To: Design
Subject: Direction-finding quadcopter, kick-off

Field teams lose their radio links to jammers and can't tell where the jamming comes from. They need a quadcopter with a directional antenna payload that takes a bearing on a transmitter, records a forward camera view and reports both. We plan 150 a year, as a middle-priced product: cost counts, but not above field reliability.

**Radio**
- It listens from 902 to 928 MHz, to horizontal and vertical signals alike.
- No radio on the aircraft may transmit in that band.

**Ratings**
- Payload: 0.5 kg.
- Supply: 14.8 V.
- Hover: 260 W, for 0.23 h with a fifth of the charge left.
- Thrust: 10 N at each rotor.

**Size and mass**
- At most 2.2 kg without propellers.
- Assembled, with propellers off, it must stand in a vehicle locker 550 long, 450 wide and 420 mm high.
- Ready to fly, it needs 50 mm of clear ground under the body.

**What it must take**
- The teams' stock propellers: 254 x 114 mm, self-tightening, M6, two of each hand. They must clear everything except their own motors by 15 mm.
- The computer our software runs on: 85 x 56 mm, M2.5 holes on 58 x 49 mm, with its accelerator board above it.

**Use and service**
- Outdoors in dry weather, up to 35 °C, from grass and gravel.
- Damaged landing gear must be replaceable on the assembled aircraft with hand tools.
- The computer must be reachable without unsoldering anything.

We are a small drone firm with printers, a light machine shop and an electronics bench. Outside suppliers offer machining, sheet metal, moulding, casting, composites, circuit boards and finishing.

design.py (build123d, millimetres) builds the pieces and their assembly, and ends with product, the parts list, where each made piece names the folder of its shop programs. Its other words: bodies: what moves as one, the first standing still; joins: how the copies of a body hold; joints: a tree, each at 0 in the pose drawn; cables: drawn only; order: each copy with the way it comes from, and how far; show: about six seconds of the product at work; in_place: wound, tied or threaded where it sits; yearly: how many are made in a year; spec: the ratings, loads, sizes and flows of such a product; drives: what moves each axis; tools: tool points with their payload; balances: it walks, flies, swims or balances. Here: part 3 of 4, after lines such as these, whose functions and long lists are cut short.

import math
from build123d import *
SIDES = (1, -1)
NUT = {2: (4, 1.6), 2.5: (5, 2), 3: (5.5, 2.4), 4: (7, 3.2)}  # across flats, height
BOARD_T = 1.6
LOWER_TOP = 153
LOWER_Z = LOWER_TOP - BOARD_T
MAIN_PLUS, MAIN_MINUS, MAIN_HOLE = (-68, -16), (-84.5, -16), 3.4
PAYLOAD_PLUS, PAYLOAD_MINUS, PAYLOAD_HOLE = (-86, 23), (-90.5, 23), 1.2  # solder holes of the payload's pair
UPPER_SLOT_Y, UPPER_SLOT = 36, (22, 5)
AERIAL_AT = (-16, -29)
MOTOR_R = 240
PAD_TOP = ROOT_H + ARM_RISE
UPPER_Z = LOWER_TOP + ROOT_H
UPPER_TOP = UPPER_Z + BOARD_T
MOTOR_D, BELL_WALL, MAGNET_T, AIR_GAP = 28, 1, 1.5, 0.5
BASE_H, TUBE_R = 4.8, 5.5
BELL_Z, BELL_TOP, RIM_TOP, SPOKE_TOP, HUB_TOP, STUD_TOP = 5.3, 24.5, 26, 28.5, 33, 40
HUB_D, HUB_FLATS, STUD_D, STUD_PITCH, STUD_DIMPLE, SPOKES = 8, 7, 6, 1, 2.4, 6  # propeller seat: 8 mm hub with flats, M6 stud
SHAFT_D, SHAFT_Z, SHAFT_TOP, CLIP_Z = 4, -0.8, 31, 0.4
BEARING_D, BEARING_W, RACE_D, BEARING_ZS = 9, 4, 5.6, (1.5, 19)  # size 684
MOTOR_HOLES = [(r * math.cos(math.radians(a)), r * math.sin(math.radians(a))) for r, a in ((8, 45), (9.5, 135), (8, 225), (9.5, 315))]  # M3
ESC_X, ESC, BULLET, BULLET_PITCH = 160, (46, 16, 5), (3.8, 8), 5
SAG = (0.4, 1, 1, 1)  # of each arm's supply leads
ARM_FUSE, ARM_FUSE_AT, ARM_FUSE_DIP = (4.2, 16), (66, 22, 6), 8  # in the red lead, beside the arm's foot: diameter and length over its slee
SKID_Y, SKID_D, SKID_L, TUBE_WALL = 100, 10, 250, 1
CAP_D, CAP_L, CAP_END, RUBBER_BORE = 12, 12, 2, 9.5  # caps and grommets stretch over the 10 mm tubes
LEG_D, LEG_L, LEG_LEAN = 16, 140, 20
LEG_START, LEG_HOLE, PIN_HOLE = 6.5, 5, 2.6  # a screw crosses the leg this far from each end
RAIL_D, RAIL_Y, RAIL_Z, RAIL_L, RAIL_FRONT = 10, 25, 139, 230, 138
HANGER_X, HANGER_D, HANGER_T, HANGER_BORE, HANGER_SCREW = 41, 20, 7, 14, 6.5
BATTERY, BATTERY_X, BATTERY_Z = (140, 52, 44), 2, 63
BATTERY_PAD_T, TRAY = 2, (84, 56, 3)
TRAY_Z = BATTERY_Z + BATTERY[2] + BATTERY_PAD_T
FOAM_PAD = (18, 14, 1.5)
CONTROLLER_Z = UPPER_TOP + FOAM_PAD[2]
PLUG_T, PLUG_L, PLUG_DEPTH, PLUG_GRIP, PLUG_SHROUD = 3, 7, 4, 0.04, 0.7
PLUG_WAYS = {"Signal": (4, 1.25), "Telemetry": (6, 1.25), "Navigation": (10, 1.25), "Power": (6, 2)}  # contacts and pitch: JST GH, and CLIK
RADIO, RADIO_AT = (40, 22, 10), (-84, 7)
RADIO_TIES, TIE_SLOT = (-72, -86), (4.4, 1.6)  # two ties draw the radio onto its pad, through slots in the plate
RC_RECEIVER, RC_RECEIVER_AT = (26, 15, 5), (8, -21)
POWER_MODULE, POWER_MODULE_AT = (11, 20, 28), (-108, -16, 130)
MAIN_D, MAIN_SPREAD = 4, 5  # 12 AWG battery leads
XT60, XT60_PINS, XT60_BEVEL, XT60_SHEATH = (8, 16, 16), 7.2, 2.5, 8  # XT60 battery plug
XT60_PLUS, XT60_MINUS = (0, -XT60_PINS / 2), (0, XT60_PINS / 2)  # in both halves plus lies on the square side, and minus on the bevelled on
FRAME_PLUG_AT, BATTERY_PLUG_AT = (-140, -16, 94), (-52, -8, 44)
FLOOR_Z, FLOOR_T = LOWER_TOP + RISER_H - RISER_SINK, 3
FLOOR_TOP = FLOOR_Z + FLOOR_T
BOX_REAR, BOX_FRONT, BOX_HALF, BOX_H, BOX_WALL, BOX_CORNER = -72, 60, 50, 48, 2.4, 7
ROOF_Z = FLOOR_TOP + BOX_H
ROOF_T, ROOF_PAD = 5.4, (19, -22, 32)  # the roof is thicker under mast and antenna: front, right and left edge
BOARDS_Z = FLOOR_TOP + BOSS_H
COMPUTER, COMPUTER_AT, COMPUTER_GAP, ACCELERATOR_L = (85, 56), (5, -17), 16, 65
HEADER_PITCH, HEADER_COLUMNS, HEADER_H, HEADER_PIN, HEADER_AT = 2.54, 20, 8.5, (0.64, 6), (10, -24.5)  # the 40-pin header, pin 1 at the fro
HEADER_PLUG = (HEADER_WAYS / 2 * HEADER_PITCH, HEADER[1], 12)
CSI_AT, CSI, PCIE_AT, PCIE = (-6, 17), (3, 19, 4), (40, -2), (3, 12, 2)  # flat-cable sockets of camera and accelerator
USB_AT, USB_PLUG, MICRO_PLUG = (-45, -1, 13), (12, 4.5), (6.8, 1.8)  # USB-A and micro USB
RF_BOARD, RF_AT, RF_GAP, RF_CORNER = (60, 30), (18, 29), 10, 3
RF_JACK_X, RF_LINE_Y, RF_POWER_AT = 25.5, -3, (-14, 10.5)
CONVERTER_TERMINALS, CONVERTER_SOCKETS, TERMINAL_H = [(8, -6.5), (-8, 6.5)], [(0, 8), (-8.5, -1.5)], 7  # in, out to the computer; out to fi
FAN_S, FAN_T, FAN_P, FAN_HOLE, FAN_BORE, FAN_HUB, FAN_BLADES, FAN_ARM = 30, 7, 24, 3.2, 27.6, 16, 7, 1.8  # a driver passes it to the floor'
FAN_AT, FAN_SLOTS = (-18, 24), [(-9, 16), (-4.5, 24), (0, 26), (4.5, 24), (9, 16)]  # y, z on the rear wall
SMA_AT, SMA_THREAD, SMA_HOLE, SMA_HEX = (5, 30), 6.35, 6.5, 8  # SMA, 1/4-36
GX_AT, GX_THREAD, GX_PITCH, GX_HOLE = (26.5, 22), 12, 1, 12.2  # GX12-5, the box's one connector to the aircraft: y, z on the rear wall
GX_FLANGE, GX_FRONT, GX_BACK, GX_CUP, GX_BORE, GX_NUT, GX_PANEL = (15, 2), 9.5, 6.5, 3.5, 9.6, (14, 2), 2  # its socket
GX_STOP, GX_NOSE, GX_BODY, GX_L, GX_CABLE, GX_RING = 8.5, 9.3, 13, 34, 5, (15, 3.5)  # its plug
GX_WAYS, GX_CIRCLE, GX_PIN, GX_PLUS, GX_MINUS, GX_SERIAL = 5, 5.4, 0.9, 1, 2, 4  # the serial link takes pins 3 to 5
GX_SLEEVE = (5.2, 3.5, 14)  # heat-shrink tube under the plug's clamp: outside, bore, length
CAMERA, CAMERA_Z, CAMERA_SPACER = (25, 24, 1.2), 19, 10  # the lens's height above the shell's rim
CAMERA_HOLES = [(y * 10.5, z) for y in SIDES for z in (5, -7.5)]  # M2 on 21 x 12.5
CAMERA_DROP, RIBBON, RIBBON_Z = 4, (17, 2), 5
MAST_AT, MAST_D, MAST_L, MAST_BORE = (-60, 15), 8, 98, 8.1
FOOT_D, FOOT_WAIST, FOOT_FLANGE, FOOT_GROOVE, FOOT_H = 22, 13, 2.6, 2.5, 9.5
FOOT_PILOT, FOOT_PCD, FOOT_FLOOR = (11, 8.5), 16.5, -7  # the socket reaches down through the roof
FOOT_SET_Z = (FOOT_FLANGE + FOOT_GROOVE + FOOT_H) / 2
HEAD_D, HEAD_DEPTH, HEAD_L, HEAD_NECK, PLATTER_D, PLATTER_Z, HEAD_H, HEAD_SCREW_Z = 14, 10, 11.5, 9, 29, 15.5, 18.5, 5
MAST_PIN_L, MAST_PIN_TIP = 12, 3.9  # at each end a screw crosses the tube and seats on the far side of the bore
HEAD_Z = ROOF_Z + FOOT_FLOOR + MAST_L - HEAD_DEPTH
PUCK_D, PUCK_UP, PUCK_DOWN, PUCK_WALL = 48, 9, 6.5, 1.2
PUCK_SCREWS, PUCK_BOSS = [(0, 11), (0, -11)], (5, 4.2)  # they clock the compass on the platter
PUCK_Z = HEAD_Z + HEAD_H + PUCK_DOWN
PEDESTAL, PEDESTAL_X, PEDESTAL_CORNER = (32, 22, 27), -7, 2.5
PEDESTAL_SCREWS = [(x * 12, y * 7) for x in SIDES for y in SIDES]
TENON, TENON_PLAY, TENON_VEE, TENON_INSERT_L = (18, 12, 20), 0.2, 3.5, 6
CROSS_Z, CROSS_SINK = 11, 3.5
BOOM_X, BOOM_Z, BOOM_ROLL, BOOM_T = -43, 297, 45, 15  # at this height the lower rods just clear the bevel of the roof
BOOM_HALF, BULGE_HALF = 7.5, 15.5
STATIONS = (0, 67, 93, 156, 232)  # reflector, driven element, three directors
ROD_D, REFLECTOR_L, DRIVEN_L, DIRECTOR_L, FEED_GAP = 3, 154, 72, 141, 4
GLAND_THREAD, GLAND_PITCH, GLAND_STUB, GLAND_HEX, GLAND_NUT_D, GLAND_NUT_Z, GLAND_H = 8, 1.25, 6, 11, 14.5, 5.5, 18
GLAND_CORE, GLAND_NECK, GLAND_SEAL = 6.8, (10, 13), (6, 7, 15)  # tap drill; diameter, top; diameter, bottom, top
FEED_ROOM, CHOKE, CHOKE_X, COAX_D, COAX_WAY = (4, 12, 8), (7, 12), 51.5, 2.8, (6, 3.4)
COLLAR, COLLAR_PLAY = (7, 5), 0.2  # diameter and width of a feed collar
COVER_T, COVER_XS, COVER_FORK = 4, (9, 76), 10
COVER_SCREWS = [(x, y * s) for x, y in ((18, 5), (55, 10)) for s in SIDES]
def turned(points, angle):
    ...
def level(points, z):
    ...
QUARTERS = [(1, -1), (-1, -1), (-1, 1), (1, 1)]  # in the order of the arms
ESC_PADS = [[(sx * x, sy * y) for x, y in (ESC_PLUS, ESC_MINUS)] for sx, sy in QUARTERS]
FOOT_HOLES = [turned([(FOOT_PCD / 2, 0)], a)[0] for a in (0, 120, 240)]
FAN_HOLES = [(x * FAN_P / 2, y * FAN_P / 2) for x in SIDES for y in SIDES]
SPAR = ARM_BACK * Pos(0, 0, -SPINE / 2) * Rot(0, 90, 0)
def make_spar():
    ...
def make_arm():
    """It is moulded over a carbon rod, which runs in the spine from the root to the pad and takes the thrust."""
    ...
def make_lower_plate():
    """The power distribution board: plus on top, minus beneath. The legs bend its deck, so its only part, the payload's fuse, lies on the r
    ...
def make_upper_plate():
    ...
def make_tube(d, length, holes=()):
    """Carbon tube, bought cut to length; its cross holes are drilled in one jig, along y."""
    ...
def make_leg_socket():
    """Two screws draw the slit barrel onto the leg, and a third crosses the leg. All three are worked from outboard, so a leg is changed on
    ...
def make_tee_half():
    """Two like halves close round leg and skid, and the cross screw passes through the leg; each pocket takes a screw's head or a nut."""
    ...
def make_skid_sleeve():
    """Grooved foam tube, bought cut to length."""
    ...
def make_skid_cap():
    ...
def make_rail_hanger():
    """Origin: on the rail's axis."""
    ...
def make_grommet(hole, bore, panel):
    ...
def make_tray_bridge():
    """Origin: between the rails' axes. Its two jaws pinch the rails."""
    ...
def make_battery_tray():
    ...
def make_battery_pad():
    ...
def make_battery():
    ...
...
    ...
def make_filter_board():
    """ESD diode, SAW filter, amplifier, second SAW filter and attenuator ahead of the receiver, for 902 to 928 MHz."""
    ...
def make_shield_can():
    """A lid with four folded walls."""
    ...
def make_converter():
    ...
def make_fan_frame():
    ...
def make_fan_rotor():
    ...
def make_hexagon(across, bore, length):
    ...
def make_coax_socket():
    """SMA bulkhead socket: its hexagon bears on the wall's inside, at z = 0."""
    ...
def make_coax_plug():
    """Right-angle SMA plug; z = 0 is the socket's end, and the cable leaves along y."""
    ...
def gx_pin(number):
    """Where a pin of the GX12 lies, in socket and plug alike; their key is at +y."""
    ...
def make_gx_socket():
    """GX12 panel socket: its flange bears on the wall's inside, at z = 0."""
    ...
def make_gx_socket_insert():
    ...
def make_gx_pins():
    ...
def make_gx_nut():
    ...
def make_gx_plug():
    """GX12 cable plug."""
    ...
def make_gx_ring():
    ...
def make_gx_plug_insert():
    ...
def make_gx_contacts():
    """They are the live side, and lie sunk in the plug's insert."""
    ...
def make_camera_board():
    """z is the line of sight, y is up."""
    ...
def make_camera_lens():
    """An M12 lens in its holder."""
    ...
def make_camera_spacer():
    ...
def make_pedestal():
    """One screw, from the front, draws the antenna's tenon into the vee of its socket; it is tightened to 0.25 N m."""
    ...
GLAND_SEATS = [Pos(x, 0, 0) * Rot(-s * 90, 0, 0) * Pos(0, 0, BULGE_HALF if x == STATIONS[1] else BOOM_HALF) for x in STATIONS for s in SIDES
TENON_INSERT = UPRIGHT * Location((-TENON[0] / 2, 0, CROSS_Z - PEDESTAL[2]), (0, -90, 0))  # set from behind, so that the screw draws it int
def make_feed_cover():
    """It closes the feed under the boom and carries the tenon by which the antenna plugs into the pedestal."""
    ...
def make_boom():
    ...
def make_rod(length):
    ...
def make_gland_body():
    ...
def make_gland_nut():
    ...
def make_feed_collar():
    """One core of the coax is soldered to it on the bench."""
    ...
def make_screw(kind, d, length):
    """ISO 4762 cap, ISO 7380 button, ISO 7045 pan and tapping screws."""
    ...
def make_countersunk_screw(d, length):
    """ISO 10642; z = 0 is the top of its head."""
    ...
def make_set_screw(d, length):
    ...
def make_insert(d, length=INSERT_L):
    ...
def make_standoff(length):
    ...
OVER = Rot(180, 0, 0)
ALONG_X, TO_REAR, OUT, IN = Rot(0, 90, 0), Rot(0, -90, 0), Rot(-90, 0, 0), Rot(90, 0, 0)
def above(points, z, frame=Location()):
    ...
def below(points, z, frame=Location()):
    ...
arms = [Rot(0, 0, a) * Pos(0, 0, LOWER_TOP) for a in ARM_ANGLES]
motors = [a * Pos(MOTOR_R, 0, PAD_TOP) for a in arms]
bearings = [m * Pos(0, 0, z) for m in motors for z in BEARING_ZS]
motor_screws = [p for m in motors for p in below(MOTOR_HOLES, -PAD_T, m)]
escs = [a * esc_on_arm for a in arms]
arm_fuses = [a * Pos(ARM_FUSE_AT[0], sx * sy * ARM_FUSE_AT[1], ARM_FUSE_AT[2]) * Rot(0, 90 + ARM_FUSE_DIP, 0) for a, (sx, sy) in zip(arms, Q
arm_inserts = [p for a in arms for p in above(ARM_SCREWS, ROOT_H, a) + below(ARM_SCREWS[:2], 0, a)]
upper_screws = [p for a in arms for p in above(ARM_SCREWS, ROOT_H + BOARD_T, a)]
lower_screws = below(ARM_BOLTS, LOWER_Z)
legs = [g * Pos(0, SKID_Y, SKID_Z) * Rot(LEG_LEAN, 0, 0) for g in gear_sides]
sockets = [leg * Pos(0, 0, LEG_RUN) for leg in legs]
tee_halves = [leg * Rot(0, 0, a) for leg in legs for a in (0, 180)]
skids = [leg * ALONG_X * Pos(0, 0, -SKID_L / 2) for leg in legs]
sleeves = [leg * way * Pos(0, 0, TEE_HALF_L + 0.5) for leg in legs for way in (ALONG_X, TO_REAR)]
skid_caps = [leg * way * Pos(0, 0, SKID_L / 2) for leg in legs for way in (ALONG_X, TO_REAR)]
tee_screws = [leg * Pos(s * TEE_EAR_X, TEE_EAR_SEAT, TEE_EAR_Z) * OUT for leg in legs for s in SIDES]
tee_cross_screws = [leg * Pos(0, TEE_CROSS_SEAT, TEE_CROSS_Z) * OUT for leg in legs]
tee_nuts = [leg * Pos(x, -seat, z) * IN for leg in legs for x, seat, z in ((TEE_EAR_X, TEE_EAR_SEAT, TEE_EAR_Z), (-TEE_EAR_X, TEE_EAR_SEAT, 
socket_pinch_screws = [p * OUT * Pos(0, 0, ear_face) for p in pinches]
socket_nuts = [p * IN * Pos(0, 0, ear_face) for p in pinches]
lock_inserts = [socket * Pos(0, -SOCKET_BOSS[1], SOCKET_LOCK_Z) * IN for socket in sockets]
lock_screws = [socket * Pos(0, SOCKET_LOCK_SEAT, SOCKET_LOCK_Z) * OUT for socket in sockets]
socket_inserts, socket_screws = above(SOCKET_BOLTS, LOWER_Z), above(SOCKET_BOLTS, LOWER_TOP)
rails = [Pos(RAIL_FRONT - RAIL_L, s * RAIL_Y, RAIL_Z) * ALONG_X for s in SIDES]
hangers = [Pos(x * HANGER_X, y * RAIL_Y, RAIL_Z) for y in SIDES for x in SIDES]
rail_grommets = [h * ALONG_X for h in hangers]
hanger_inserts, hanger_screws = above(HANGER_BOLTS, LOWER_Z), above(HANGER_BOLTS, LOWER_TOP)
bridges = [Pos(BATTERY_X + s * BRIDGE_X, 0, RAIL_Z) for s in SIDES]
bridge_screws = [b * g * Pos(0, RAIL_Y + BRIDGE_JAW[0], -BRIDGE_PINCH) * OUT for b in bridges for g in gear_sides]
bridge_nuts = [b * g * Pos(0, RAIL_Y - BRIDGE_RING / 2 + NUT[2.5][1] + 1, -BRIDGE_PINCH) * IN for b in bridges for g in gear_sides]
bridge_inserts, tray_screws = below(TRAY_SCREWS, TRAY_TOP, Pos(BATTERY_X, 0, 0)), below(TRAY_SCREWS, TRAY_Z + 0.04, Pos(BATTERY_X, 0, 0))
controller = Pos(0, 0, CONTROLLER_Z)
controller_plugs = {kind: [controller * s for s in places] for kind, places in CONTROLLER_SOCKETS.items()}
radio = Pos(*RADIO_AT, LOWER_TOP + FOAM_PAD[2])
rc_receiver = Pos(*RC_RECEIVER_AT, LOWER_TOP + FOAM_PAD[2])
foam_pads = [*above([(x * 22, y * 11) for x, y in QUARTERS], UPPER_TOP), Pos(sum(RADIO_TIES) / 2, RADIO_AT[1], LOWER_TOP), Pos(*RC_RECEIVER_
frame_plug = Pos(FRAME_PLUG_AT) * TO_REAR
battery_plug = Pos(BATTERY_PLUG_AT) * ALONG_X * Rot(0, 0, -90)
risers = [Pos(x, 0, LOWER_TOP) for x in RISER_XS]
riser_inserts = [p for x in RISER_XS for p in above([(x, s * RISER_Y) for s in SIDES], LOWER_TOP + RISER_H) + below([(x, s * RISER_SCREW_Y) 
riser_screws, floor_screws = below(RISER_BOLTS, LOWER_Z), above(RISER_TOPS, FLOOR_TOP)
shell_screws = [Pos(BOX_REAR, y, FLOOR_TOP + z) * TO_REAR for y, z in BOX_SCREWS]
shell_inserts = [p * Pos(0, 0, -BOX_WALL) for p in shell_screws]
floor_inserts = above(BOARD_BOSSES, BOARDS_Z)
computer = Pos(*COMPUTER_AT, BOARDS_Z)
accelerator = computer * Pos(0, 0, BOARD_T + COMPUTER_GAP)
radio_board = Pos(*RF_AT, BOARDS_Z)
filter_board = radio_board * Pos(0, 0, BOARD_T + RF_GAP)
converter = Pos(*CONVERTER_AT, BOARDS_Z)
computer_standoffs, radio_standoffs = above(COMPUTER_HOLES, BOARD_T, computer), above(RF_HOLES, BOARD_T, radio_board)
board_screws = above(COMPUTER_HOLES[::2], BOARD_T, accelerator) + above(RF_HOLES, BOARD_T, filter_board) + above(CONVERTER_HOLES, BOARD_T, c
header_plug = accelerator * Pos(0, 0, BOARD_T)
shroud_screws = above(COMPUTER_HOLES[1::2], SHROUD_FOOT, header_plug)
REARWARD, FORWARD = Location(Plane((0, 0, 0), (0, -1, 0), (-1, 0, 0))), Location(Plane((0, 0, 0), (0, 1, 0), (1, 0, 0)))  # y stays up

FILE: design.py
usb_plug = computer * Pos(USB_AT) * REARWARD
micro_plug = radio_board * Pos(-RF_BOARD[0] / 2 - 0.5, 0, BOARD_T + 1.5) * REARWARD
fan = Pos(BOX_REAR + BOX_WALL, FAN_AT[0], FLOOR_TOP + FAN_AT[1]) * FORWARD
fan_screws, fan_nuts = below(FAN_HOLES, -BOX_WALL, fan), above(FAN_HOLES, FAN_T, fan)
coax_socket = Pos(BOX_REAR + BOX_WALL, SMA_AT[0], FLOOR_TOP + SMA_AT[1]) * REARWARD
coax_plug = coax_socket * Pos(0, 0, 10)
payload_socket = Pos(BOX_REAR + BOX_WALL, GX_AT[0], FLOOR_TOP + GX_AT[1]) * REARWARD
payload_plug = payload_socket * Pos(0, 0, GX_FRONT - GX_STOP)
camera = Pos(BOX_FRONT + CAMERA_SPACER, 0, FLOOR_TOP + CAMERA_Z) * FORWARD
camera_spacers, camera_screws = above(CAMERA_HOLES, -CAMERA_SPACER, camera), above(CAMERA_HOLES, CAMERA[2], camera)
camera_nuts = below(CAMERA_HOLES, -CAMERA_SPACER - BOX_WALL, camera)

mast_foot, mast_head, puck = Pos(*MAST_AT, ROOF_Z), Pos(*MAST_AT, HEAD_Z), Pos(*MAST_AT, PUCK_Z)
foot_screws = below(FOOT_HOLES, -ROOF_T, mast_foot)
foot_set_screw = mast_foot * Pos(MAST_PIN_TIP - MAST_PIN_L, 0, FOOT_SET_Z) * TO_REAR

head_screw = mast_head * Pos(MAST_PIN_TIP - MAST_PIN_L, 0, HEAD_SCREW_Z) * TO_REAR
puck_screws = below(PUCK_SCREWS, PLATTER_Z, mast_head)
pedestal = Pos(PEDESTAL_X, 0, ROOF_Z)
pedestal_inserts, pedestal_screws = below(PEDESTAL_SCREWS, 0, pedestal), below(PEDESTAL_SCREWS, -ROOF_T, pedestal)
cross_screw = pedestal * Pos(PEDESTAL[0] / 2 - CROSS_SINK, 0, CROSS_Z) * ALONG_X
boom = Pos(BOOM_X, 0, BOOM_Z) * Rot(BOOM_ROLL, 0, 0)
tenon_insert = boom * TENON_INSERT
cover_screws = below(COVER_SCREWS, -BOOM_T / 2 - COVER_T, boom)
glands = [boom * seat for seat in GLAND_SEATS]
reflector = boom * Pos(STATIONS[0], 0, 0) * OUT
driven_rods = [boom * Pos(STATIONS[1], 0, 0) * way * Pos(0, 0, (FEED_GAP + DRIVEN_L) / 2) for way in (OUT, IN)]
feed_collars = [boom * Pos(STATIONS[1], s * ((FEED_GAP + COLLAR[1]) / 2 + COLLAR_PLAY), 0) for s in SIDES]
collar_screws = [c * OVER * Pos(0, 0, ROD_D / 2 + 3) for c in feed_collars]
directors = [boom * Pos(x, 0, 0) * OUT for x in STATIONS[2:]]
choke = boom * Pos(CHOKE_X - CHOKE[1] / 2, 0, (CHOKE[0] - BOOM_T) / 2) * ALONG_X


def each(places, piece):
    return [place * piece for place in places]


if __name__ == "__main__":
    frame_screw, short_button, long_button = make_screw("cap", 2.5, 6), make_screw("button", 3, 6), make_screw("button", 3, 8)
    small_insert, insert, nut = make_insert(2.5), make_insert(3), make_hexagon(NUT[2.5][0], 2.5, NUT[2.5][1])
    assembly = Compound(children=[
        Pos(0, 0, LOWER_Z) * make_lower_plate(),  # Lower plate-1
        Pos(0, 0, UPPER_Z) * make_upper_plate(),  # Upper plate-1
        *each(arms, make_arm()),  # Arm
        *each([a * SPAR for a in arms], make_spar()),  # Arm rod
        *each(arm_inserts, small_insert),  # Arm insert
        *each(upper_screws, frame_screw),  # Upper plate screw
        *each(lower_screws, frame_screw),  # Lower plate screw
        *each(motors, make_motor_base()),  # Motor base
        *each(motors, make_motor_stator()),  # Motor stator
        *each(motors, make_motor_winding()),  # Motor winding
        *each(bearings, make_ring(BEARING_D, RACE_D + 0.1, BEARING_W)),  # Motor bearing outer ring
        *each(bearings, make_ring(RACE_D, SHAFT_D, BEARING_W)),  # Motor bearing inner ring
        *each(motors, make_motor_shaft()),  # Motor shaft
        *each(motors[::2], make_motor_cap()),  # Motor cap
        *each(motors[1::2], make_motor_cap(left_hand=True)),  # Left-hand motor cap
        *each([m * Pos(0, 0, BELL_Z) for m in motors], make_ring(MOTOR_D, MOTOR_D - 2 * BELL_WALL, BELL_TOP - BELL_Z)),  # Motor bell
        *each(motors, make_motor_magnets()),  # Motor magnets
        *each([m * Pos(0, 0, CLIP_Z + 0.6) for m in motors], make_ring(RACE_D, SHAFT_D, 0.5)),  # Motor washer
        *each([m * Pos(0, 0, CLIP_Z) for m in motors], make_motor_circlip()),  # Motor circlip
        *each(motor_screws, long_button),  # Motor screw
        *each(escs, make_speed_controller()),  # Speed controller
        *each(escs, make_cable_tie()),  # Cable tie
        *each(arm_fuses, make_arm_fuse()),  # Arm fuse
        *each(sockets, make_leg_socket()),  # Leg socket
        *each(socket_inserts, small_insert),  # Socket insert
        *each(socket_screws, frame_screw),  # Socket screw
        *each(socket_pinch_screws, make_screw("cap", 2.5, 14)),  # Socket pinch screw
        *each(socket_nuts, nut),  # Socket nut
        *each(lock_inserts, small_insert),  # Leg lock insert
        *each(lock_screws, make_screw("cap", 2.5, 25)),  # Leg lock screw
        *each([leg * Pos(0, 0, LEG_START) for leg in legs], make_tube(LEG_D, LEG_L, (LEG_HOLE, LEG_L - LEG_HOLE))),  # Leg
        *each(tee_halves, make_tee_half()),  # Tee half
        *each(tee_screws, make_screw("cap", 2.5, 8)),  # Tee clamp screw
        *each(tee_cross_screws, make_screw("pan", 2.5, 25)),  # Tee cross screw
        *each(tee_nuts, nut),  # Tee nut
        *each(skids, make_tube(SKID_D, SKID_L)),  # Skid
        *each(sleeves, make_skid_sleeve()),  # Skid sleeve
        *each(skid_caps, make_skid_cap()),  # Skid cap
        *each(rails, make_tube(RAIL_D, RAIL_L)),  # Rail
        *each(hangers, make_rail_hanger()),  # Rail hanger
        *each(rail_grommets, make_grommet(HANGER_BORE, RUBBER_BORE, HANGER_T)),  # Rail grommet
        *each(hanger_inserts, small_insert),  # Hanger insert
        *each(hanger_screws, frame_screw),  # Hanger screw
        *each(bridges, make_tray_bridge()),  # Tray bridge
        *each(bridge_screws, make_screw("cap", 2.5, 12)),  # Bridge pinch screw
        *each(bridge_nuts, nut),  # Bridge nut
        *each(bridge_inserts, insert),  # Bridge insert
        *each(tray_screws, make_countersunk_screw(3, 8)),  # Tray screw
        Pos(BATTERY_X, 0, TRAY_Z) * make_battery_tray(),  # Battery tray-1
        Pos(BATTERY_X, 0, TRAY_Z - BATTERY_PAD_T) * make_battery_pad(),  # Battery pad-1
        Pos(BATTERY_X, 0, BATTERY_Z) * make_battery(),  # Battery-1
        Pos(BATTERY_X, 0, BATTERY_Z) * make_battery_strap(),  # Battery strap-1
        battery_plug * make_xt60(False),  # Battery plug-1
        frame_plug * make_xt60(True),  # Frame plug-1
        frame_plug * make_xt60_sheath(),  # Frame plug sheath-1
        Pos(POWER_MODULE_AT) * make_power_module(),  # Power module-1
        *each(foam_pads, make_foam_pad()),  # Foam pad
        controller * make_controller_case(),  # Flight controller case-1
        controller * make_controller_board(),  # Flight controller board-1
        *each(controller_plugs["Signal"], make_signal_plug("Signal")),  # Signal plug
        controller_plugs["Telemetry"][0] * make_signal_plug("Telemetry"),  # Telemetry plug-1
        controller_plugs["Navigation"][0] * make_signal_plug("Navigation"),  # Navigation plug-1
        controller_plugs["Power"][0] * make_signal_plug("Power"),  # Power plug-1
        header_plug * make_header_plug(),  # Header plug-1
        radio * make_telemetry_radio(),  # Telemetry radio-1
        *each([Pos(x, RADIO_AT[1], LOWER_Z) for x in RADIO_TIES], make_radio_tie()),  # Radio tie
        radio * Pos(-RADIO[0] / 2, 0, RADIO[2] / 2) * make_radio_aerial(),  # Telemetry aerial-1
        rc_receiver * make_control_receiver(),  # Control receiver-1
        Pos(*AERIAL_AT, UPPER_TOP) * make_receiver_aerial(),  # Receiver aerial-1
        Pos(*AERIAL_AT, UPPER_Z) * OVER * make_hexagon(NUT[4][0], 4, NUT[4][1]),  # Aerial nut-1
        *each(risers, make_riser()),  # Riser
        *each(riser_inserts, insert),  # Riser insert
        *each(riser_screws, short_button),  # Riser screw
        Pos(0, 0, FLOOR_Z) * make_box_floor(),  # Box floor-1
        *each(floor_screws, short_button),  # Floor screw
        *each(floor_inserts, small_insert),  # Floor insert
        computer * make_computer(),  # Computer-1
        computer * make_computer_cooler(),  # Computer cooler-1
        *each(computer_standoffs, make_standoff(COMPUTER_GAP)),  # Computer standoff
        accelerator * make_accelerator(),  # Accelerator-1
        header_plug * Pos(*HEADER_AT) * make_header_shroud(),  # Header shroud-1
        *each(shroud_screws, make_screw("cap", 2.5, 8)),  # Shroud screw
        radio_board * make_radio_board(),  # Software radio-1
        *each(radio_standoffs, make_standoff(RF_GAP)),  # Filter standoff
        filter_board * make_filter_board(),  # Filter board-1
        filter_board * Pos(0, RF_LINE_Y, BOARD_T) * make_shield_can(),  # Shield can-1
        converter * make_converter(),  # Converter-1
        *each(board_screws, frame_screw),  # Board screw
        usb_plug * make_usb_plug((USB_PLUG[0] + PLUG_GRIP, USB_PLUG[1], 9), (14, 7, 9)),  # USB plug-1
        micro_plug * make_usb_plug((MICRO_PLUG[0] + PLUG_GRIP, MICRO_PLUG[1], 5.5), (10, 6, 9)),  # Micro USB plug-1
        Pos(0, 0, FLOOR_TOP) * make_box_shell(),  # Box shell-1
        *each(shell_inserts, insert),  # Shell insert
        *each(shell_screws, long_button),  # Shell screw
        fan * make_fan_frame(),  # Fan frame-1
        fan * make_fan_rotor(),  # Fan rotor-1
        *each(fan_screws, make_screw("button", 3, 12)),  # Fan screw
        *each(fan_nuts, make_hexagon(NUT[3][0], 3, NUT[3][1])),  # Fan nut
        coax_socket * make_coax_socket(),  # Coax socket-1
        coax_socket * Pos(0, 0, BOX_WALL) * make_hexagon(SMA_HEX, SMA_THREAD, 2),  # Coax nut-1
        coax_plug * make_coax_plug(),  # Coax plug-1
        payload_socket * make_gx_socket(),  # Payload socket-1
        payload_socket * make_gx_socket_insert(),  # Payload socket insert-1
        payload_socket * make_gx_pins(),  # Payload socket pins-1
        payload_socket * Pos(0, 0, BOX_WALL - GX_PANEL) * make_gx_nut(),  # Payload nut-1
        payload_plug * make_gx_plug(),  # Payload plug-1
        payload_plug * make_gx_ring(),  # Payload plug ring-1
        payload_plug * make_gx_plug_insert(),  # Payload plug insert-1
        payload_plug * make_gx_contacts(),  # Payload plug contacts-1
        payload_plug * Pos(0, 0, GX_L - GX_SLEEVE[2] / 2) * make_ring(*GX_SLEEVE),  # Lead sleeve-1
        camera * make_camera_board(),  # Camera board-1
        camera * Pos(0, 0, CAMERA[2]) * make_camera_lens(),  # Camera lens-1
        *each(camera_spacers, make_camera_spacer()),  # Camera spacer
        *each(camera_screws, make_screw("cap", 2, 16)),  # Camera screw
        *each(camera_nuts, make_hexagon(NUT[2][0], 2, NUT[2][1])),  # Camera nut
        mast_foot * make_mast_foot(),  # Mast foot-1
        *each(foot_screws, make_screw("cap", 2.5, 8)),  # Foot screw
        foot_set_screw * make_set_screw(2.5, MAST_PIN_L),  # Foot set screw-1
        mast_foot * Pos(0, 0, FOOT_FLOOR) * Rot(0, 0, 90) * make_tube(MAST_D, MAST_L, (FOOT_SET_Z - FOOT_FLOOR, MAST_L - HEAD_DEPTH + HEAD_SCREW_Z)),  # Mast-1
        mast_head * make_mast_head(),  # Mast head-1
        head_screw * make_screw("cap", 2.5, MAST_PIN_L),  # Head screw-1
        *each(puck_screws, make_screw("cap", 2, 6)),  # Puck screw
        puck * make_puck_shell(False),  # Puck base-1
        puck * make_puck_shell(True),  # Puck lid-1
        puck * make_puck_board(),  # Puck board-1
        pedestal * make_pedestal(),  # Pedestal-1
        *each(pedestal_inserts, insert),  # Pedestal insert
        *each(pedestal_screws, make_screw("button", 3, 10)),  # Pedestal screw
        cross_screw * make_screw("cap", 3, 25),  # Antenna screw-1
        boom * make_feed_cover(),  # Feed cover-1
        tenon_insert * make_insert(3, TENON_INSERT_L),  # Tenon insert-1
        *each(cover_screws, make_screw("pan", 2.2, 13)),  # Cover screw
        boom * make_boom(),  # Boom-1
        *each(glands, make_gland_body()),  # Gland body
        *each([g * Pos(0, 0, GLAND_SEAL[1]) for g in glands], make_ring(GLAND_SEAL[0], ROD_D - 0.6, GLAND_SEAL[2] - GLAND_SEAL[1])),  # Gland seal
        *each(glands, make_gland_nut()),  # Gland nut
        reflector * make_rod(REFLECTOR_L),  # Reflector-1
        *each(driven_rods, make_rod(DRIVEN_L)),  # Driven rod
        *each(directors, make_rod(DIRECTOR_L)),  # Director
        *each(feed_collars, make_feed_collar()),  # Feed collar
        *each(collar_screws, make_set_screw(2, 3)),  # Collar screw
        choke * make_ring(CHOKE[0], COAX_D + 0.4, CHOKE[1]),  # Ferrite choke-1
    ])

# ---------------------------------------------------------------- harness

def lead(d, finish, points, start=None, end=None, frame=Location()):
    """A cable that runs smoothly through the points, which lie in the given frame."""
    points = [Vector(p) for p in points]
    runs = [b - a for a, b in zip(points, points[1:])]
    ways = [Vector(start) if start else runs[0], *(a.normalized() * b.length + b.normalized() * a.length for a, b in zip(runs, runs[1:])), Vector(end) if end else runs[-1]]
    return {"d": d, "finish": finish, "through": [["frame", spot(frame, p), list(Vector(spot(frame, w.normalized())) - frame.position)] for p, w in zip(points, ways)]}


def spot(frame, point=(0, 0, 0)):
    return list((frame * Pos(point)).position)


def mouth(plug):
    """Where the lead leaves a signal plug."""
    return spot(plug, (0, 0, PLUG_L - PLUG_DEPTH))


def arm_leads(k):
    """Three phases round the arm to the motor, plus (through its fuse) and minus to the lower plate, and the signal to the flight controller."""
    arm, (sx, sy) = arms[k], QUARTERS[k]
    s = sx * sy
    on = lambda *points: [spot(arm, (x, s * y, z)) for x, y, z in points]
    esc = lambda end, y: spot(escs[k], (end * ESC[0] / 2 + (end > 0) * BULLET[1], s * y, -ESC[2] / 2))
    hung = lambda *points: on(*[(x, y, 8 - SAG[k] * (8 - z)) for x, y, z in points])
    inward, fuse, rising = -Plane(arm).x_dir, arm_fuses[k], -Plane(arm_fuses[k]).z_dir
    motor_x, motor_z = MOTOR_R - MOTOR_D / 2 + 5, PAD_TOP + 1.6
    plus, minus = level(ESC_PADS[k], LOWER_TOP)
    return [
        lead(1.8, "red silicone", [*on((motor_x, 2, motor_z), (223, 2.2, motor_z), (216, 8, 26), (210, 14, 22), (205, 13, 15.5), (198, 7, 12.3)), esc(1, BULLET_PITCH)], inward, inward),
        lead(1.8, "black silicone", [*on((motor_x, 0, motor_z), (222, 0, motor_z), (215, -4, 28), (212, -12.5, 27), (209.5, -17, 19.5), (206.5, -10.5, 11.5), (199.5, -2, 10.8)), esc(1, 0)], inward, inward),
        lead(1.8, "blue silicone", [*on((motor_x, -2, motor_z), (223, -2.2, motor_z), (216, -8, 25.5), (210, -13.6, 22), (204.5, -13, 16), (197.5, -7, 12.6)), esc(1, -BULLET_PITCH)], inward, inward),
        lead(2.6, "red silicone", [esc(-1, 4), *hung((126, 5, 7.5), (110, 11.5, 1), (95, 19, 1)), spot(fuse, (0, 0, ARM_FUSE[1]))], inward, rising),
        lead(2.6, "red silicone", [spot(fuse), plus], rising, Vector(0, 0, -1) + inward * 0.6),
        lead(2.6, "black silicone", [esc(-1, -4), *hung((126, -2.5, 4.5), (112, 8, -6), (94, 19.5, -9), (78, 27.5, -1)), *on((63, 27, 9), (52, 21, 9.5)), minus], inward, Vector(0, 0, -1) + inward * 0.4),
        lead(1.2, "yellow pvc", [esc(-1, 0), *on((122, 1.5, 9.3), (102, 11, 6), (90, 15.5, 6), (80, 18.5, 9), (64, 25, 12.5)), (sx * 12, sy * 45, UPPER_Z - 5), (sx * 6, sy * UPPER_SLOT_Y, UPPER_Z + 1),
                                  (sx * 6, sy * 32, CONTROLLER_Z + 14), (sx * 6, sy * 22, CONTROLLER_Z + 22.5), mouth(controller_plugs["Signal"][k])], inward, (0, 0, -1)),
    ]


def arch(start, end, way):
    """A half circle from start to end that bulges along way, with a short straight at each end."""
    start, end, way = Vector(start), Vector(end), Vector(way)
    middle, radius = (start + end) / 2, (start - end) / 2
    angles = [math.radians(a) for a in range(0, 181, 30)]
    return [start - way, *[middle + radius * math.cos(a) + way * radius.length * math.sin(a) for a in angles], end - way]


def dive(end, back, radius):
    """A quarter circle that comes level from the side of back, and goes straight down into end."""
    back = Vector(back).normalized()
    return [end + back * radius * (1 - math.cos(a)) + Vector(0, 0, radius * math.sin(a)) for a in map(math.radians, (90, 60, 30, 0))]


def main_leads():
    """Battery to its plug; frame plug to the power module, and from there to the lower plate."""
    (x, y, z), half = POWER_MODULE_AT, POWER_MODULE[2] / 2
    rear, pack_z, crown = BATTERY_X - BATTERY[0] / 2, BATTERY_Z + 15, LOWER_TOP + 18
    leads = []
    for s, colour, pin, pad in ((-1, "red silicone", XT60_PLUS, MAIN_PLUS), (1, "black silicone", XT60_MINUS, MAIN_MINUS)):
        lane, pack, tag = y + s * MAIN_SPREAD, BATTERY_PLUG_AT[1] + 6 * s, spot(battery_plug, (*pin, 0))
        leads += [
            lead(MAIN_D, colour, [(rear, pack, pack_z), *arch((rear - 5, pack, pack_z), (rear - 5, *tag[1:]), (-1, 0, 0)), tag], (-1, 0, 0), (1, 0, 0)),
            lead(MAIN_D, colour, [spot(frame_plug, (*pin, 0)), spot(frame_plug, (*pin, -XT60_SHEATH)), (x - 6, lane, z - half - 16), (x, lane, z - half)], (1, 0, 0), (0, 0, 1)),
            lead(MAIN_D, colour, [(x, lane, z + half), *arch((x, lane, crown), (*pad, crown), (0, 0, 1)), (*pad, LOWER_TOP)], (0, 0, 1), (0, 0, -1)),
        ]
    return leads


def avionics_leads():
    gps, telemetry, sense = [mouth(controller_plugs[kind][0]) for kind in ("Navigation", "Telemetry", "Power")]
    rear, y = BATTERY_X - BATTERY[0] / 2, MAST_AT[1]
    pm_top = Vector(POWER_MODULE_AT) + (0, 0, POWER_MODULE[2] / 2)
    rx_x, rx_y = RC_RECEIVER_AT
    rx_z = LOWER_TOP + FOAM_PAD[2] + RC_RECEIVER[2] / 2
    control = [(rx_x + RC_RECEIVER[0] / 2, rx_y, rx_z), (30, -16, rx_z + 1), (34, -9, 163), (35, -7, UPPER_Z - 0.5), (38.5, -7, UPPER_TOP + 0.7), (43, -7, UPPER_TOP + 0.8), (46.5, -7, 180),
               (41, -9, 190), (26, -14, 194), mouth(controller_plugs["Signal"][4])]
    return [
        lead(3.6, "black pvc", [spot(puck, (5 - PUCK_D / 2, 0, 0)), spot(puck, (-PUCK_D / 2 - 2, 0, 0)), (-110, y, 342), (-121, y, 307), (-110, y, 268), (-89, y, 238), (-80, y, 205), (-67, 12, 183), gps], (-1, 0, 0), (1, 0, 0)),
        lead(1.6, "black pvc", [spot(radio, (8, 0, RADIO[2])), (-72, 6.5, 177), (-58, 6.5, 188), (-45, 10, 193), (-35, 14, 194), telemetry], (0, 0, 1), (0, 0, -1)),
        lead(1.6, "black pvc", [pm_top, (-104, -15, 158), (-94, -9.5, 169), (-80, -8.5, 176), (-67, -9.5, 179), (-57, -11.5, 179.3), sense], (0, 0, 1), (1, 0, 0)),
        *[lead(1, colour, [(x, y + k, z) for x, y, z in control], (1, 0, 0), (0, 0, -1)) for k, colour in ((-1, "black pvc"), (0, "red pvc"), (1, "white pvc"))],
        lead(1.1, "grey pvc", [(rx_x - RC_RECEIVER[0] / 2, rx_y - 4, rx_z), (*AERIAL_AT, UPPER_TOP - 6)], (-1, 0, 0), (0, 0, 1)),
        lead(1.5, "white pvc", [*arch((rear - 1, 16, BATTERY_Z + 33), (rear - 1, 16, BATTERY_Z + 46), (-1, 0, 0)), (rear + 14, 16, BATTERY_Z + 45)], (-1, 0, 0), (1, 0, 0)),  # balance lead
    ]


def service_loop():
    """The aircraft's leads to the box: the pair from the lower plate and the serial link from the flight controller meet in a free loop, and end in one plug."""
    def to_plug(number):
        x, y = gx_pin(number)
        bx, by = turned([(0, 0.92)], {GX_PLUS: 10, GX_MINUS: 130, GX_SERIAL: 250}[number])[0]  # its place in the bundle
        tail, radius = GX_L + GX_SLEEVE[2] / 2, 16 + by
        bow = [(bx, by - radius + radius * math.cos(a), tail + radius * math.sin(a)) for a in map(math.radians, (135, 90, 45, 0))]
        return [spot(payload_plug, p) for p in (*bow, (bx, by, tail - 3), (bx, by, tail - GX_SLEEVE[2]), (1.1 * bx, 1.1 * by, GX_STOP + 9), (x, y, GX_STOP + 2.6))]
    up = (0, 0, 1)
    return [
        lead(1.5, "red silicone", [(*PAYLOAD_PLUS, LOWER_TOP), (-92, 23.5, 170), (-108, 25, 183), *to_plug(GX_PLUS)], up),
        lead(1.5, "black silicone", [(*PAYLOAD_MINUS, LOWER_TOP), (-95, 26, 169), (-108, 28, 184), *to_plug(GX_MINUS)], up),
        lead(1.6, "grey pvc", [mouth(controller_plugs["Signal"][5]), (-65, 0, 178), (-88, 4, 180), (-107, 17, 187), *to_plug(GX_SERIAL)], (-1, 0, 0)),
    ]

def payload_leads():
    pin = lambda number: Vector(spot(header_plug, (*header_pin(number), HEADER_PLUG[2])))
    cup = lambda number: Vector(spot(payload_socket, (*gx_pin(number), -GX_BACK - GX_CUP)))
    feed_in, feed_out, filter_out, fan_out = [Vector(spot(converter, (*at, BOARD_T + TERMINAL_H))) for at in CONVERTER_TERMINALS + CONVERTER_SOCKETS]
    top = ROOF_Z - ROOF_T - 3.5
    jack_in, jack_out = [spot(filter_board, (s * RF_JACK_X, RF_LINE_Y, BOARD_T + 1.5)) for s in (-1, 1)]
    coax_z, feed_x = (CHOKE[0] - BOOM_T) / 2, CHOKE_X + CHOKE[1] / 2 + 1.5
    on_boom = lambda *points: [spot(boom, p) for p in points]
    csi, pcie = Vector(spot(computer, (*CSI_AT, BOARD_T + CSI[2]))), Vector(spot(computer, (*PCIE_AT, BOARD_T + PCIE[2])))
    pcie_top = Vector(spot(accelerator, (PCIE_AT[0] + PCIE[0] / 2, PCIE_AT[1], BOARD_T + PCIE[2] / 2)))
    up, down = (0, 0, 1), (0, 0, -1)
    leads = []
    for s, colour, way, pins in ((1, "red silicone", GX_PLUS, (2, 4)), (-1, "black silicone", GX_MINUS, (6, 9))):
        leads += [
            lead(1.5, colour, [cup(way), *dive(feed_in + (s * 1.5, 0, 0), (-1, 0, 0), 9 + 1.2 * s)], (1, 0, 0), down),
            *[lead(1.3, colour, [feed_out + (s * 1.5, 1.5 - 3 * k, 0), (-47, 36 - 2 * k + 2 * s, 232), (-20, 4 - 2 * k + 2 * s, top - 2), (16 + 2 * s, -26 - 2 * k + 2 * s, top + 1),
                                 *dive(pin(number), (-1, 1, 0), 7)], up, down) for k, number in enumerate(pins)],
            lead(1, colour, [Vector(p) + (0, s * 0.6, 0) for p in (filter_out, (-39, 42.5, 224), (-20, 42, 230), (-1, 40, 229), spot(filter_board, (*RF_POWER_AT, BOARD_T + 4)))], up, down),
            lead(1, colour, [Vector(p) + (s * 0.6, 0, s * 0.4) for p in (fan_out, (-53.5, 32.5, 226), (-52.5, 24, 234), (-52, 8, 236), (-54, -9, 237.5), spot(fan, (5, 13.6, FAN_T)))], up, (-1, -0.3, 0)),
            lead(0.8, "copper", [(feed_x, s * 0.5, coax_z), (STATIONS[1] - COLLAR[0] / 2, s * (FEED_GAP / 2 + 1.5), -0.5)], (1, s * 0.6, 0.6), (0.5, s * 0.6, 0.6), boom),
        ]
    return leads + [
        lead(1.6, "grey pvc", [cup(GX_SERIAL), cup(GX_SERIAL) + (7, -0.5, 1), (-45, 17, 232), (-33, -2, top - 3), (-14, -24, top), (8, -38.5, top + 2.5), *dive(pin(8), (-1, 0, 0), 8)], (1, 0, 0), down),
        lead(2.4, "black pvc", [*arch(spot(usb_plug, (8, 0, 5)), (-48, -26, 234), (0, -1, 0)), (-47, -8, 233), (-40, 12, 226), (-31, 26, 217), spot(micro_plug, (0, 0, 9))], (0, -1, 0), (1, 0, -0.4)),
        lead(1.1, "grey pvc", [spot(coax_socket, (0, 0, -6)), (-50, 8, 231), (-28, 23, 227), jack_in], (1, 0, 0), (1, 0, 0)),
        lead(1.1, "grey pvc", [jack_out, (49, RF_AT[1] + RF_LINE_Y, jack_out[2]), (54.5, RF_AT[1] + RF_LINE_Y, 215), (49, RF_AT[1] + RF_LINE_Y, BOARDS_Z + BOARD_T + 1.5),
                               spot(radio_board, (RF_JACK_X + 1.3, RF_LINE_Y, BOARD_T + 1.5))], (1, 0, 0), (-1, 0, 0)),
        # The camera's ribbon, 16 wide, rises through the accelerator's slot, passes over its screws, and hangs in a loop outside the box
        lead(0.3, "white pvc", [csi, *[(x, csi.Y, z) for x, z in ((csi.X, 226), (4, 230.5), (45, 230.5), (51.5, 224), (52, 210), (57, 205), (61, 204), (63.5, 199), (66, 197), (68.5, 200))],
                                spot(camera, (0, RIBBON_Z - CAMERA_Z - 1.5, -1.5))], up, up),
        lead(0.2, "orange pvc", [pcie, pcie + (1.5, 0, 6), pcie + (4.3, 0, 13.5), pcie_top + (2.2, 0, -0.8), pcie_top], up, (-1, 0, 0)),  # PCIe flat cable, 8.5 wide
        lead(COAX_D, "black pvc", [*on_boom((feed_x, 0, coax_z), (34, 0, coax_z), (20, 0, -5.8), (6, 0, -9.2), (-16, 0, -9.5)), (-88, 5, 289), (-105, 5, 273), (-94, 5, 256), spot(coax_plug, (0, 10, 5))], (-1, 0, 0), down),
    ]


# ---------------------------------------------------------------- product

def copies(name, first, last=None):
    return [f"{name}-{k}" for k in range(first, (last or first) + 1)]


def put(name, number, way, travel=30):
    return {"put": [f"{name}-{number}"], "from": list(way), "travel": travel}


def fit(name, places, first=1, last=None, travel=20, back=1):
    """One step a copy, each along its own axis."""
    return [put(name, k, Plane(places[k - 1]).z_dir * back, travel) for k in range(first, (last or len(places)) + 1)]


def group(name, steps, way, travel):
    return [{"group": name, "steps": steps}, {"put": ["@" + name], "from": list(way), "travel": travel}]


def unit(names, way, travel):
    return {"put": names, "from": list(way), "travel": travel}


def thread(male, d, pitch, start, end):
    return {"male": male, "d": d, "pitch": pitch, "from": list(start), "to": list(end)}


def bought(name, material, finish, grams, **more):
    return {"bought": name, "material": material, "finish": finish, "grams": grams, **more}


def made(folder, material, finish, **more):
    return {"folder": folder, "material": material, "finish": finish, **more}


def standoff(length, grams):
    return bought(f"male-female hexagon standoff M2.5 x {length} + 6, 5 across flats, brass", "brass", "brass", grams,
                  threads=[thread(True, 2.5, 0.45, (0, 0, 0), (0, 0, -6)), thread(False, 2.5, 0.45, (0, 0, length), (0, 0, length - 6))])


TOP, BOTTOM, FRONT, REAR = (0, 0, 1), (0, 0, -1), (1, 0, 0), (-1, 0, 0)
MOTOR = "brushless outrunner motor 2216, 920 KV, 16.8 V, 15 A, M6 stud, sold in pairs of one right-hand and one left-hand"
GLAND = "cable gland M8 x 1.25, cable 2 to 4 mm, nylon"
AUTOPILOT = "flight controller 5 V 2 W with gyroscope, accelerometer and barometer"
PUCK = "satellite navigation receiver with compass and arming button, 5 V, two M2 fixings"
FAN = "axial fan 30 x 30 x 7 with brushless motor, 5 V 0.7 W, 6 m3/h"
FRAME_PLUG = "XT60 plug with sheath, 60 A"
GX_SOCKET = "GX aviation connector, 12 mm panel socket, 5 pins, 125 V, 3 A"
GX_PLUG = "GX aviation plug GX12-5, 5 contacts, 5 mm cable, 125 V, 3 A"
CAMERA_UNIT = "camera board 25 x 24 with M12 lens, 3.3 V"
ROTORS = ["front right rotor", "rear right rotor", "rear left rotor", "front left rotor"]
SPIN = (1, -1, 1, -1)
still_parts = lambda k: [f"Motor {n}-{k}" for n in ("base", "stator", "winding")] + copies("Motor bearing outer ring", 2 * k - 1, 2 * k)
cap_of = lambda k: f"{'Motor cap' if SPIN[k - 1] > 0 else 'Left-hand motor cap'}-{(k + 1) // 2}"
turning_parts = lambda k: [f"Motor {n}-{k}" for n in ("bell", "shaft", "magnets", "washer", "circlip")] + [cap_of(k)] + copies("Motor bearing inner ring", 2 * k - 1, 2 * k)
stud = thread(True, STUD_D, STUD_PITCH, (0, 0, HUB_TOP), (0, 0, STUD_TOP))
z_of = lambda place: Plane(place).z_dir

rail_steps = [
    {"put": ["Battery tray-1"]},
    *[step for k in (1, 2) for step in group(f"bridge {k}", [{"put": copies("Tray bridge", k)}, *fit("Bridge insert", bridge_inserts, 2 * k - 1, 2 * k), *fit("Bridge nut", bridge_nuts, 2 * k - 1, 2 * k, 8)], TOP, 20)],
    *fit("Tray screw", tray_screws), put("Battery pad", 1, BOTTOM), *fit("Rail", rails, travel=200),
    *[step for k in (1, 2, 3, 4) for step in group(f"hanger {k}", [{"put": copies("Rail hanger", k)}, *fit("Hanger insert", hanger_inserts, 2 * k - 1, 2 * k), put("Rail grommet", k, FRONT, 12)], FRONT if k % 2 else REAR, 110)],
    *fit("Bridge pinch screw", bridge_screws),
]


def gear_steps(k):
    """Skid, tee, leg and socket are pinned and clamped on the bench, then screwed under the plate."""
    up, out, pair = z_of(legs[k - 1]), Plane(legs[k - 1]).y_dir, (2 * k - 1, 2 * k)
    socket = [{"put": copies("Leg socket", k)}, *fit("Socket insert", socket_inserts, 4 * k - 3, 4 * k), *fit("Leg lock insert", lock_inserts, k, k), *fit("Socket nut", socket_nuts, *pair, 8)]
    return [*group(f"gear {k}", [
        {"put": copies("Tee half", 2 * k)}, *fit("Tee nut", tee_nuts, 3 * k - 2, 3 * k, 10), put("Skid", k, out), put("Leg", k, out), put("Tee half", 2 * k - 1, out),
        *fit("Tee cross screw", tee_cross_screws, k, k, 30), *fit("Tee clamp screw", tee_screws, *pair),
        *group(f"socket {k}", socket, up, 30), *fit("Leg lock screw", lock_screws, k, k, 30), *fit("Socket pinch screw", socket_pinch_screws, *pair),
        *fit("Skid sleeve", sleeves, *pair, 105), *fit("Skid cap", skid_caps, *pair)], BOTTOM, 30), *fit("Socket screw", socket_screws, 4 * k - 3, 4 * k)]


def arm_steps(k):
    """Each arm is set on its pegs and screwed down before the next one comes; then its controller is tied up under it."""
    return [*group(f"arm {k}", [
        {"put": copies("Arm rod", k)}, put("Arm", k, TOP),  # it is moulded round the rod
        *fit("Arm insert", arm_inserts, 5 * k - 4, 5 * k), unit(still_parts(k) + turning_parts(k), TOP, 20),
        *fit("Motor screw", motor_screws, 4 * k - 3, 4 * k)], TOP, 30), *fit("Lower plate screw", lower_screws, 2 * k - 1, 2 * k), {"put": copies("Cable tie", k), "in_place": "tied"}]


def riser_steps(k):
    return [*group(f"riser {k}", [{"put": copies("Riser", k)}, *fit("Riser insert", riser_inserts, 4 * k - 3, 4 * k)], TOP, 40), *fit("Riser screw", riser_screws, 2 * k - 1, 2 * k)]


upper_steps = [
    {"put": ["Upper plate-1"]}, put("Receiver aerial", 1, TOP), put("Aerial nut", 1, BOTTOM), *fit("Foam pad", foam_pads, 1, 4),
]
shell_steps = [
    {"put": ["Box shell-1"]}, *fit("Shell insert", shell_inserts),
    *group("pedestal", [{"put": ["Pedestal-1"]}, *fit("Pedestal insert", pedestal_inserts)], TOP, 20), *fit("Pedestal screw", pedestal_screws),
    put("Mast foot", 1, TOP), *fit("Foot screw", foot_screws),
    *fit("Camera spacer", camera_spacers), unit(["Camera board-1", "Camera lens-1"], FRONT, 20), *fit("Camera screw", camera_screws), *fit("Camera nut", camera_nuts, travel=8),
]
box_steps = [
    {"put": ["Box floor-1"]}, *fit("Floor insert", floor_inserts), unit(["Payload socket-1", "Payload socket insert-1", "Payload socket pins-1"], FRONT, 20), put("Payload nut", 1, REAR, 15),
    unit(["Fan frame-1", "Fan rotor-1"], FRONT, 20), *fit("Fan screw", fan_screws), *fit("Fan nut", fan_nuts, travel=8), put("Coax socket", 1, FRONT, 20), put("Coax nut", 1, REAR, 15),
    put("Converter", 1, TOP), *fit("Board screw", board_screws, 7, 8),
    *group("computer", [{"put": ["Computer-1"]}, put("Computer cooler", 1, TOP), put("USB plug", 1, REAR, 15)], TOP, 30), *fit("Computer standoff", computer_standoffs),
    put("Accelerator", 1, TOP), *fit("Board screw", board_screws, 1, 2), put("Header shroud", 1, TOP, 10), *fit("Shroud screw", shroud_screws),
    *group("receiver", [{"put": ["Software radio-1"]}, put("Micro USB plug", 1, REAR, 10)], TOP, 30), *fit("Filter standoff", radio_standoffs),
    *group("filter", [{"put": ["Filter board-1"]}, put("Shield can", 1, TOP, 10)], TOP, 30), *fit("Board screw", board_screws, 3, 6),
    put("Header plug", 1, TOP, 10),
]
antenna_steps = [
    {"put": ["Boom-1"]}, *[unit([f"Gland {n}-{k}" for n in ("body", "seal", "nut")], z_of(g), 15) for k, g in enumerate(glands, 1)],
    put("Reflector", 1, z_of(reflector), 110), *fit("Director", directors, travel=110),  # each is pushed home against a depth gauge, which centres it
    *[put("Feed collar", k, -z_of(boom), 15) for k in (1, 2)], *fit("Driven rod", driven_rods, travel=40), *fit("Collar screw", collar_screws, travel=10),
    put("Ferrite choke", 1, -z_of(boom), 15),
    *group("feed cover", [{"put": ["Feed cover-1"]}, put("Tenon insert", 1, REAR, 10)], -z_of(boom), 20), *fit("Cover screw", cover_screws),
]

product = {
    "name": "Quadcopter with a direction-finding antenna payload",
    "yearly": 150,
    "pieces": {
        "Lower plate": made("lower_plate", "FR4", "black plastic"),
        "Upper plate": made("upper_plate", "FR4", "black plastic"),
        "Arm": made("arm", "PA6-GF30", "black plastic"),
        "Leg socket": made("leg_socket", "PA6-GF30", "black plastic"),
        "Tee half": made("tee_half", "PA6-GF30", "black plastic"),
        "Rail hanger": made("rail_hanger", "PETG", "black plastic"),
        "Tray bridge": made("tray_bridge", "PETG", "black plastic"),
        "Battery tray": made("battery_tray", "phenolic laminate", "black plastic"),
        "Battery pad": made("battery_pad", "foam", "black foam"),
        "Riser": made("riser", "PETG", "black plastic"),
        "Box floor": made("box_floor", "PETG", "black plastic"),
        "Box shell": made("box_shell", "PETG", "black plastic"),
        "Header shroud": made("header_shroud", "PETG", "black plastic"),
        "Filter board": made("filter_board", "FR4", "green plastic"),
        "Shield can": made("shield_can", "nickel silver", "nickel"),
        "Mast foot": made("mast_foot", "aluminium 6061-T6", "black anodised", threads=[*[thread(False, 2.5, 0.45, (x, y, 0), (x, y, FOOT_FLANGE)) for x, y in FOOT_HOLES],
                                                                                      thread(False, 2.5, 0.45, (-FOOT_D / 2, 0, FOOT_SET_Z), (-MAST_BORE / 2, 0, FOOT_SET_Z))]),
        "Mast head": made("mast_head", "aluminium 6061-T6", "black anodised"),
        "Pedestal": made("pedestal", "PETG", "black plastic"),
        "Feed cover": made("feed_cover", "PETG", "black plastic"),
        "Boom": made("boom", "PETG", "black plastic", threads=[thread(False, GLAND_THREAD, GLAND_PITCH, spot(seat), spot(seat, (0, 0, -BOOM_HALF))) for seat in GLAND_SEATS]),
        "Reflector": made("reflector", "brass C360", "black paint"),
        "Driven rod": made("driven_rod", "brass C360", "black paint"),
        "Director": made("director", "brass C360", "black paint"),
        "Motor base": bought(MOTOR, "aluminium 7075", "black anodised", 7.5, threads=[thread(False, 3, 0.5, (x, y, 0), (x, y, BASE_H)) for x, y in MOTOR_HOLES]),
        "Motor stator": bought(MOTOR, "electrical steel", "dark green paint", 19),
        "Motor winding": bought(MOTOR, "copper", "copper", 10),
        "Motor bearing outer ring": bought(MOTOR, "bearing steel", "steel", 0.7),
        "Motor bearing inner ring": bought(MOTOR, "bearing steel", "steel", 0.3),
        "Motor shaft": bought(MOTOR, "hardened steel", "steel", 3),
        "Motor cap": bought(MOTOR, "aluminium 7075", "black anodised", 3, threads=[stud]),
        "Left-hand motor cap": bought(MOTOR, "aluminium 7075", "black anodised", 3, threads=[{**stud, "left": True}]),
        "Motor bell": bought(MOTOR, "steel", "black paint", 12),
        "Motor magnets": bought(MOTOR, "neodymium", "nickel", 11),
        "Motor washer": bought(MOTOR, "brass", "brass", 0.05),
        "Motor circlip": bought(MOTOR, "spring steel", "blackened steel", 0.1),
        "Speed controller": bought("brushless speed controller 30 A, 16.8 V, sleeved", "circuit board in heat-shrink sleeve", "black plastic", 20),
        "Arm fuse": bought("axial fuse 25 A, 32 V, in adhesive heat-shrink sleeve", "fuse in heat-shrink sleeve", "#c0281e plastic", 0.6),
        **{name: bought("cable tie 3.6 x 140, nylon, 180 N", "pa66", "black plastic", 0.5, flexible=True) for name in ("Cable tie", "Radio tie")},
        "Arm rod": bought("pultruded carbon fibre rod 6 x 150", "carbon fibre", "black plastic", 6.6),
        "Leg": bought("carbon fibre tube 16 x 14 x 140, cross-drilled", "carbon fibre", "#2c2c2e plastic", 10.2),
        "Skid": bought("carbon fibre tube 10 x 8 x 250", "carbon fibre", "black plastic", 11),
        "Rail": bought("carbon fibre tube 10 x 8 x 230", "carbon fibre", "black plastic", 10),
        "Mast": bought("carbon fibre tube 8 x 6 x 98, cross-drilled", "carbon fibre", "black plastic", 3.3),
        "Skid sleeve": bought("grooved foam tube 18 x 90, for 10 mm tube", "foam", "black foam", 1.7),
        "Skid cap": bought("rubber end cap for 10 mm tube", "rubber", "black rubber", 0.7),
        "Rail grommet": bought("rubber grommet 14 x 9.5, 7 mm panel", "rubber", "black rubber", 1.2),
        "Battery": bought("lithium polymer battery pack 4S, 14.8 V, 5200 mAh, 30 C, with balance lead", "lithium polymer cells in shrink wrap", "#1c1c1e plastic", 500),
        "Battery strap": bought("hook-and-loop battery strap 22 x 250", "fabric", "black fabric", 6),
        "Battery plug": bought("XT60 socket, 60 A", "nylon and brass", "#f0a818 plastic", 3.5),
        "Frame plug": bought(FRAME_PLUG, "nylon and brass", "#f0a818 plastic", 3.5),
        "Frame plug sheath": bought(FRAME_PLUG, "nylon", "black plastic", 0.7),
        "Power module": bought("power module 60 A, 120 A for a minute, with current sensor and 5.2 V 3 A regulator, sleeved", "circuit board in heat-shrink sleeve", "#8c8c90 plastic", 20),
        "Foam pad": bought("double-sided foam pad 18 x 14 x 1.5", "foam", "black foam", 0.1),
        "Flight controller case": bought(AUTOPILOT, "ABS", "black plastic", 13),
        "Flight controller board": bought(AUTOPILOT, "circuit board", "#b8b8b0 plastic", 22),
        **{f"{kind} plug": bought(f"keyed plug, {ways} contacts at {pitch} mm pitch", "nylon", "white plastic", ways * pitch / 25) for kind, (ways, pitch) in PLUG_WAYS.items()},
        "Header plug": bought("keyed header plug, 2 x 5 contacts at 2.54 mm pitch, 3 A a pin", "nylon", "black plastic", 1),
        "Telemetry radio": bought("telemetry radio 433 MHz, 5 V 100 mW, sleeved", "circuit board in heat-shrink sleeve", "#8c8c90 plastic", 14,
                                  threads=[thread(True, SMA_THREAD, 0.706, (-RADIO[0] / 2, 0, RADIO[2] / 2), (-RADIO[0] / 2 - 4, 0, RADIO[2] / 2))]),
        "Telemetry aerial": bought("stub aerial 433 MHz with right-angle SMA plug", "plastic and brass", "black plastic", 7, threads=[thread(False, SMA_THREAD, 0.706, (0, 0, 0), (-4, 0, 0))]),
        "Control receiver": bought("radio control receiver 2.4 GHz, 5 V", "circuit board in heat-shrink sleeve", "black plastic", 4),
        "Receiver aerial": bought("stub aerial 2.4 GHz, M4 stud", "plastic and brass", "black plastic", 2, threads=[thread(True, 4, 0.7, (0, 0, 0), (0, 0, -6))]),
        "Puck base": bought(PUCK, "ABS", "black plastic", 4, threads=[thread(False, 2, 0.4, (x, y, -PUCK_DOWN), (x, y, PUCK_BOSS[1] - PUCK_DOWN)) for x, y in PUCK_SCREWS]),
        "Puck lid": bought(PUCK, "ABS", "black plastic", 4),
        "Puck board": bought(PUCK, "circuit board", "green paint", 20),
        "Computer": bought("single-board computer 85 x 56, 5 V 8 W", "circuit board", "green paint", 46),
        "Computer cooler": bought("heat sink with blower 5 V 0.5 W, on two split nylon push pins", "aluminium and nylon", "aluminium", 21),
        "Accelerator": bought("AI accelerator board 13 TOPS with heat sink and PCIe flat cable, 5 V 2.5 W", "circuit board", "green paint", 28),
        "Software radio": bought("software-defined receiver board 60 x 30, USB, 5 V 1.5 W", "circuit board", "blue paint", 16),
        "Converter": bought("step-down converter 5 V 5 A, 6 to 36 V in, with short-circuit cut-out", "circuit board", "green paint", 8),
        "Computer standoff": standoff(COMPUTER_GAP, 2.8),
        "Filter standoff": standoff(RF_GAP, 1.9),
        "USB plug": bought("USB-A plug, right-angle", "plastic and steel", "black plastic", 3),
        "Micro USB plug": bought("micro USB plug", "plastic and steel", "black plastic", 1.5),
        "Fan frame": bought(FAN, "pbt, glass-filled", "black plastic", 3.8),
        "Fan rotor": bought(FAN, "pbt, glass-filled, on a steel ring magnet", "dark grey plastic", 2.6),
        "Coax socket": bought("SMA bulkhead socket on a pigtail", "brass", "gold", 3, threads=[thread(True, SMA_THREAD, 0.706, (0, 0, 0), (0, 0, 10))]),
        "Coax nut": bought("SMA panel nut 1/4-36", "brass", "gold", 0.4, threads=[thread(False, SMA_THREAD, 0.706, (0, 0, 0), (0, 0, 2))]),
        "Coax plug": bought("SMA plug, right-angle", "brass", "gold", 4, threads=[thread(False, SMA_THREAD, 0.706, (0, 0, -4), (0, 0, 0))]),
        "Payload socket": bought(GX_SOCKET, "zinc alloy, nickel plated", "nickel", 5.2, threads=[thread(True, GX_THREAD, GX_PITCH, (0, 0, 0), (0, 0, GX_FRONT))]),
        "Payload socket insert": bought(GX_SOCKET, "phenolic", "black plastic", 0.6),
        "Payload socket pins": bought(GX_SOCKET, "brass, silver plated", "brass", 0.41),
        "Payload nut": bought(GX_SOCKET, "brass, nickel plated", "nickel", 1, threads=[thread(False, GX_THREAD, GX_PITCH, (0, 0, GX_PANEL), (0, 0, GX_PANEL + GX_NUT[1]))]),
        "Payload plug": bought(GX_PLUG, "zinc alloy, nickel plated", "nickel", 7.9),
        "Payload plug ring": bought(GX_PLUG, "zinc alloy, nickel plated", "nickel", 3.6, threads=[thread(False, GX_THREAD, GX_PITCH, (0, 0, GX_RING[1]), (0, 0, GX_STOP + 1.6))]),
        "Payload plug insert": bought(GX_PLUG, "phenolic", "black plastic", 0.6),
        "Payload plug contacts": bought(GX_PLUG, "brass, silver plated", "brass", 0.51),
        "Lead sleeve": bought("adhesive heat-shrink tube, 14 long", "rubber", "black rubber", 0.2),
        "Camera board": bought(CAMERA_UNIT, "circuit board", "#1f8a70 paint", 3),
        "Camera lens": bought(CAMERA_UNIT, "plastic and glass", "black plastic", 6),
        "Camera spacer": bought("flanged spacer M2 x 10, nylon", "nylon", "black plastic", 0.2),
        "Gland body": bought(GLAND, "pa6", "black plastic", 1.3, threads=[thread(True, GLAND_THREAD, GLAND_PITCH, (0, 0, 0), (0, 0, -GLAND_STUB))]),
        "Gland seal": bought(GLAND, "rubber", "black rubber", 0.2),
        "Gland nut": bought(GLAND, "pa6", "black plastic", 1.2),
        "Feed collar": bought("shaft collar 3 x 7 x 5, tapped M2, brass", "brass", "nickel", 1.2, threads=[thread(False, 2, 0.4, (0, 0, -COLLAR[0] / 2), (0, 0, -ROD_D / 2))]),
        "Ferrite choke": bought("ferrite sleeve 7 x 3.2 x 12", "ferrite", "dark grey", 1.8),
        **{name: {"bought": "INSERT M2.5x4"} for name in ("Arm insert", "Socket insert", "Leg lock insert", "Hanger insert", "Floor insert")},
        **{name: {"bought": "INSERT M3x4"} for name in ("Bridge insert", "Riser insert", "Shell insert", "Pedestal insert")},
        **{name: {"bought": "ISO4762 M2.5x6", "finish": "nickel"} for name in ("Upper plate screw", "Lower plate screw", "Socket screw", "Hanger screw", "Board screw")},
        **{name: {"bought": "ISO7380 M3x6", "finish": "blackened steel"} for name in ("Riser screw", "Floor screw")},
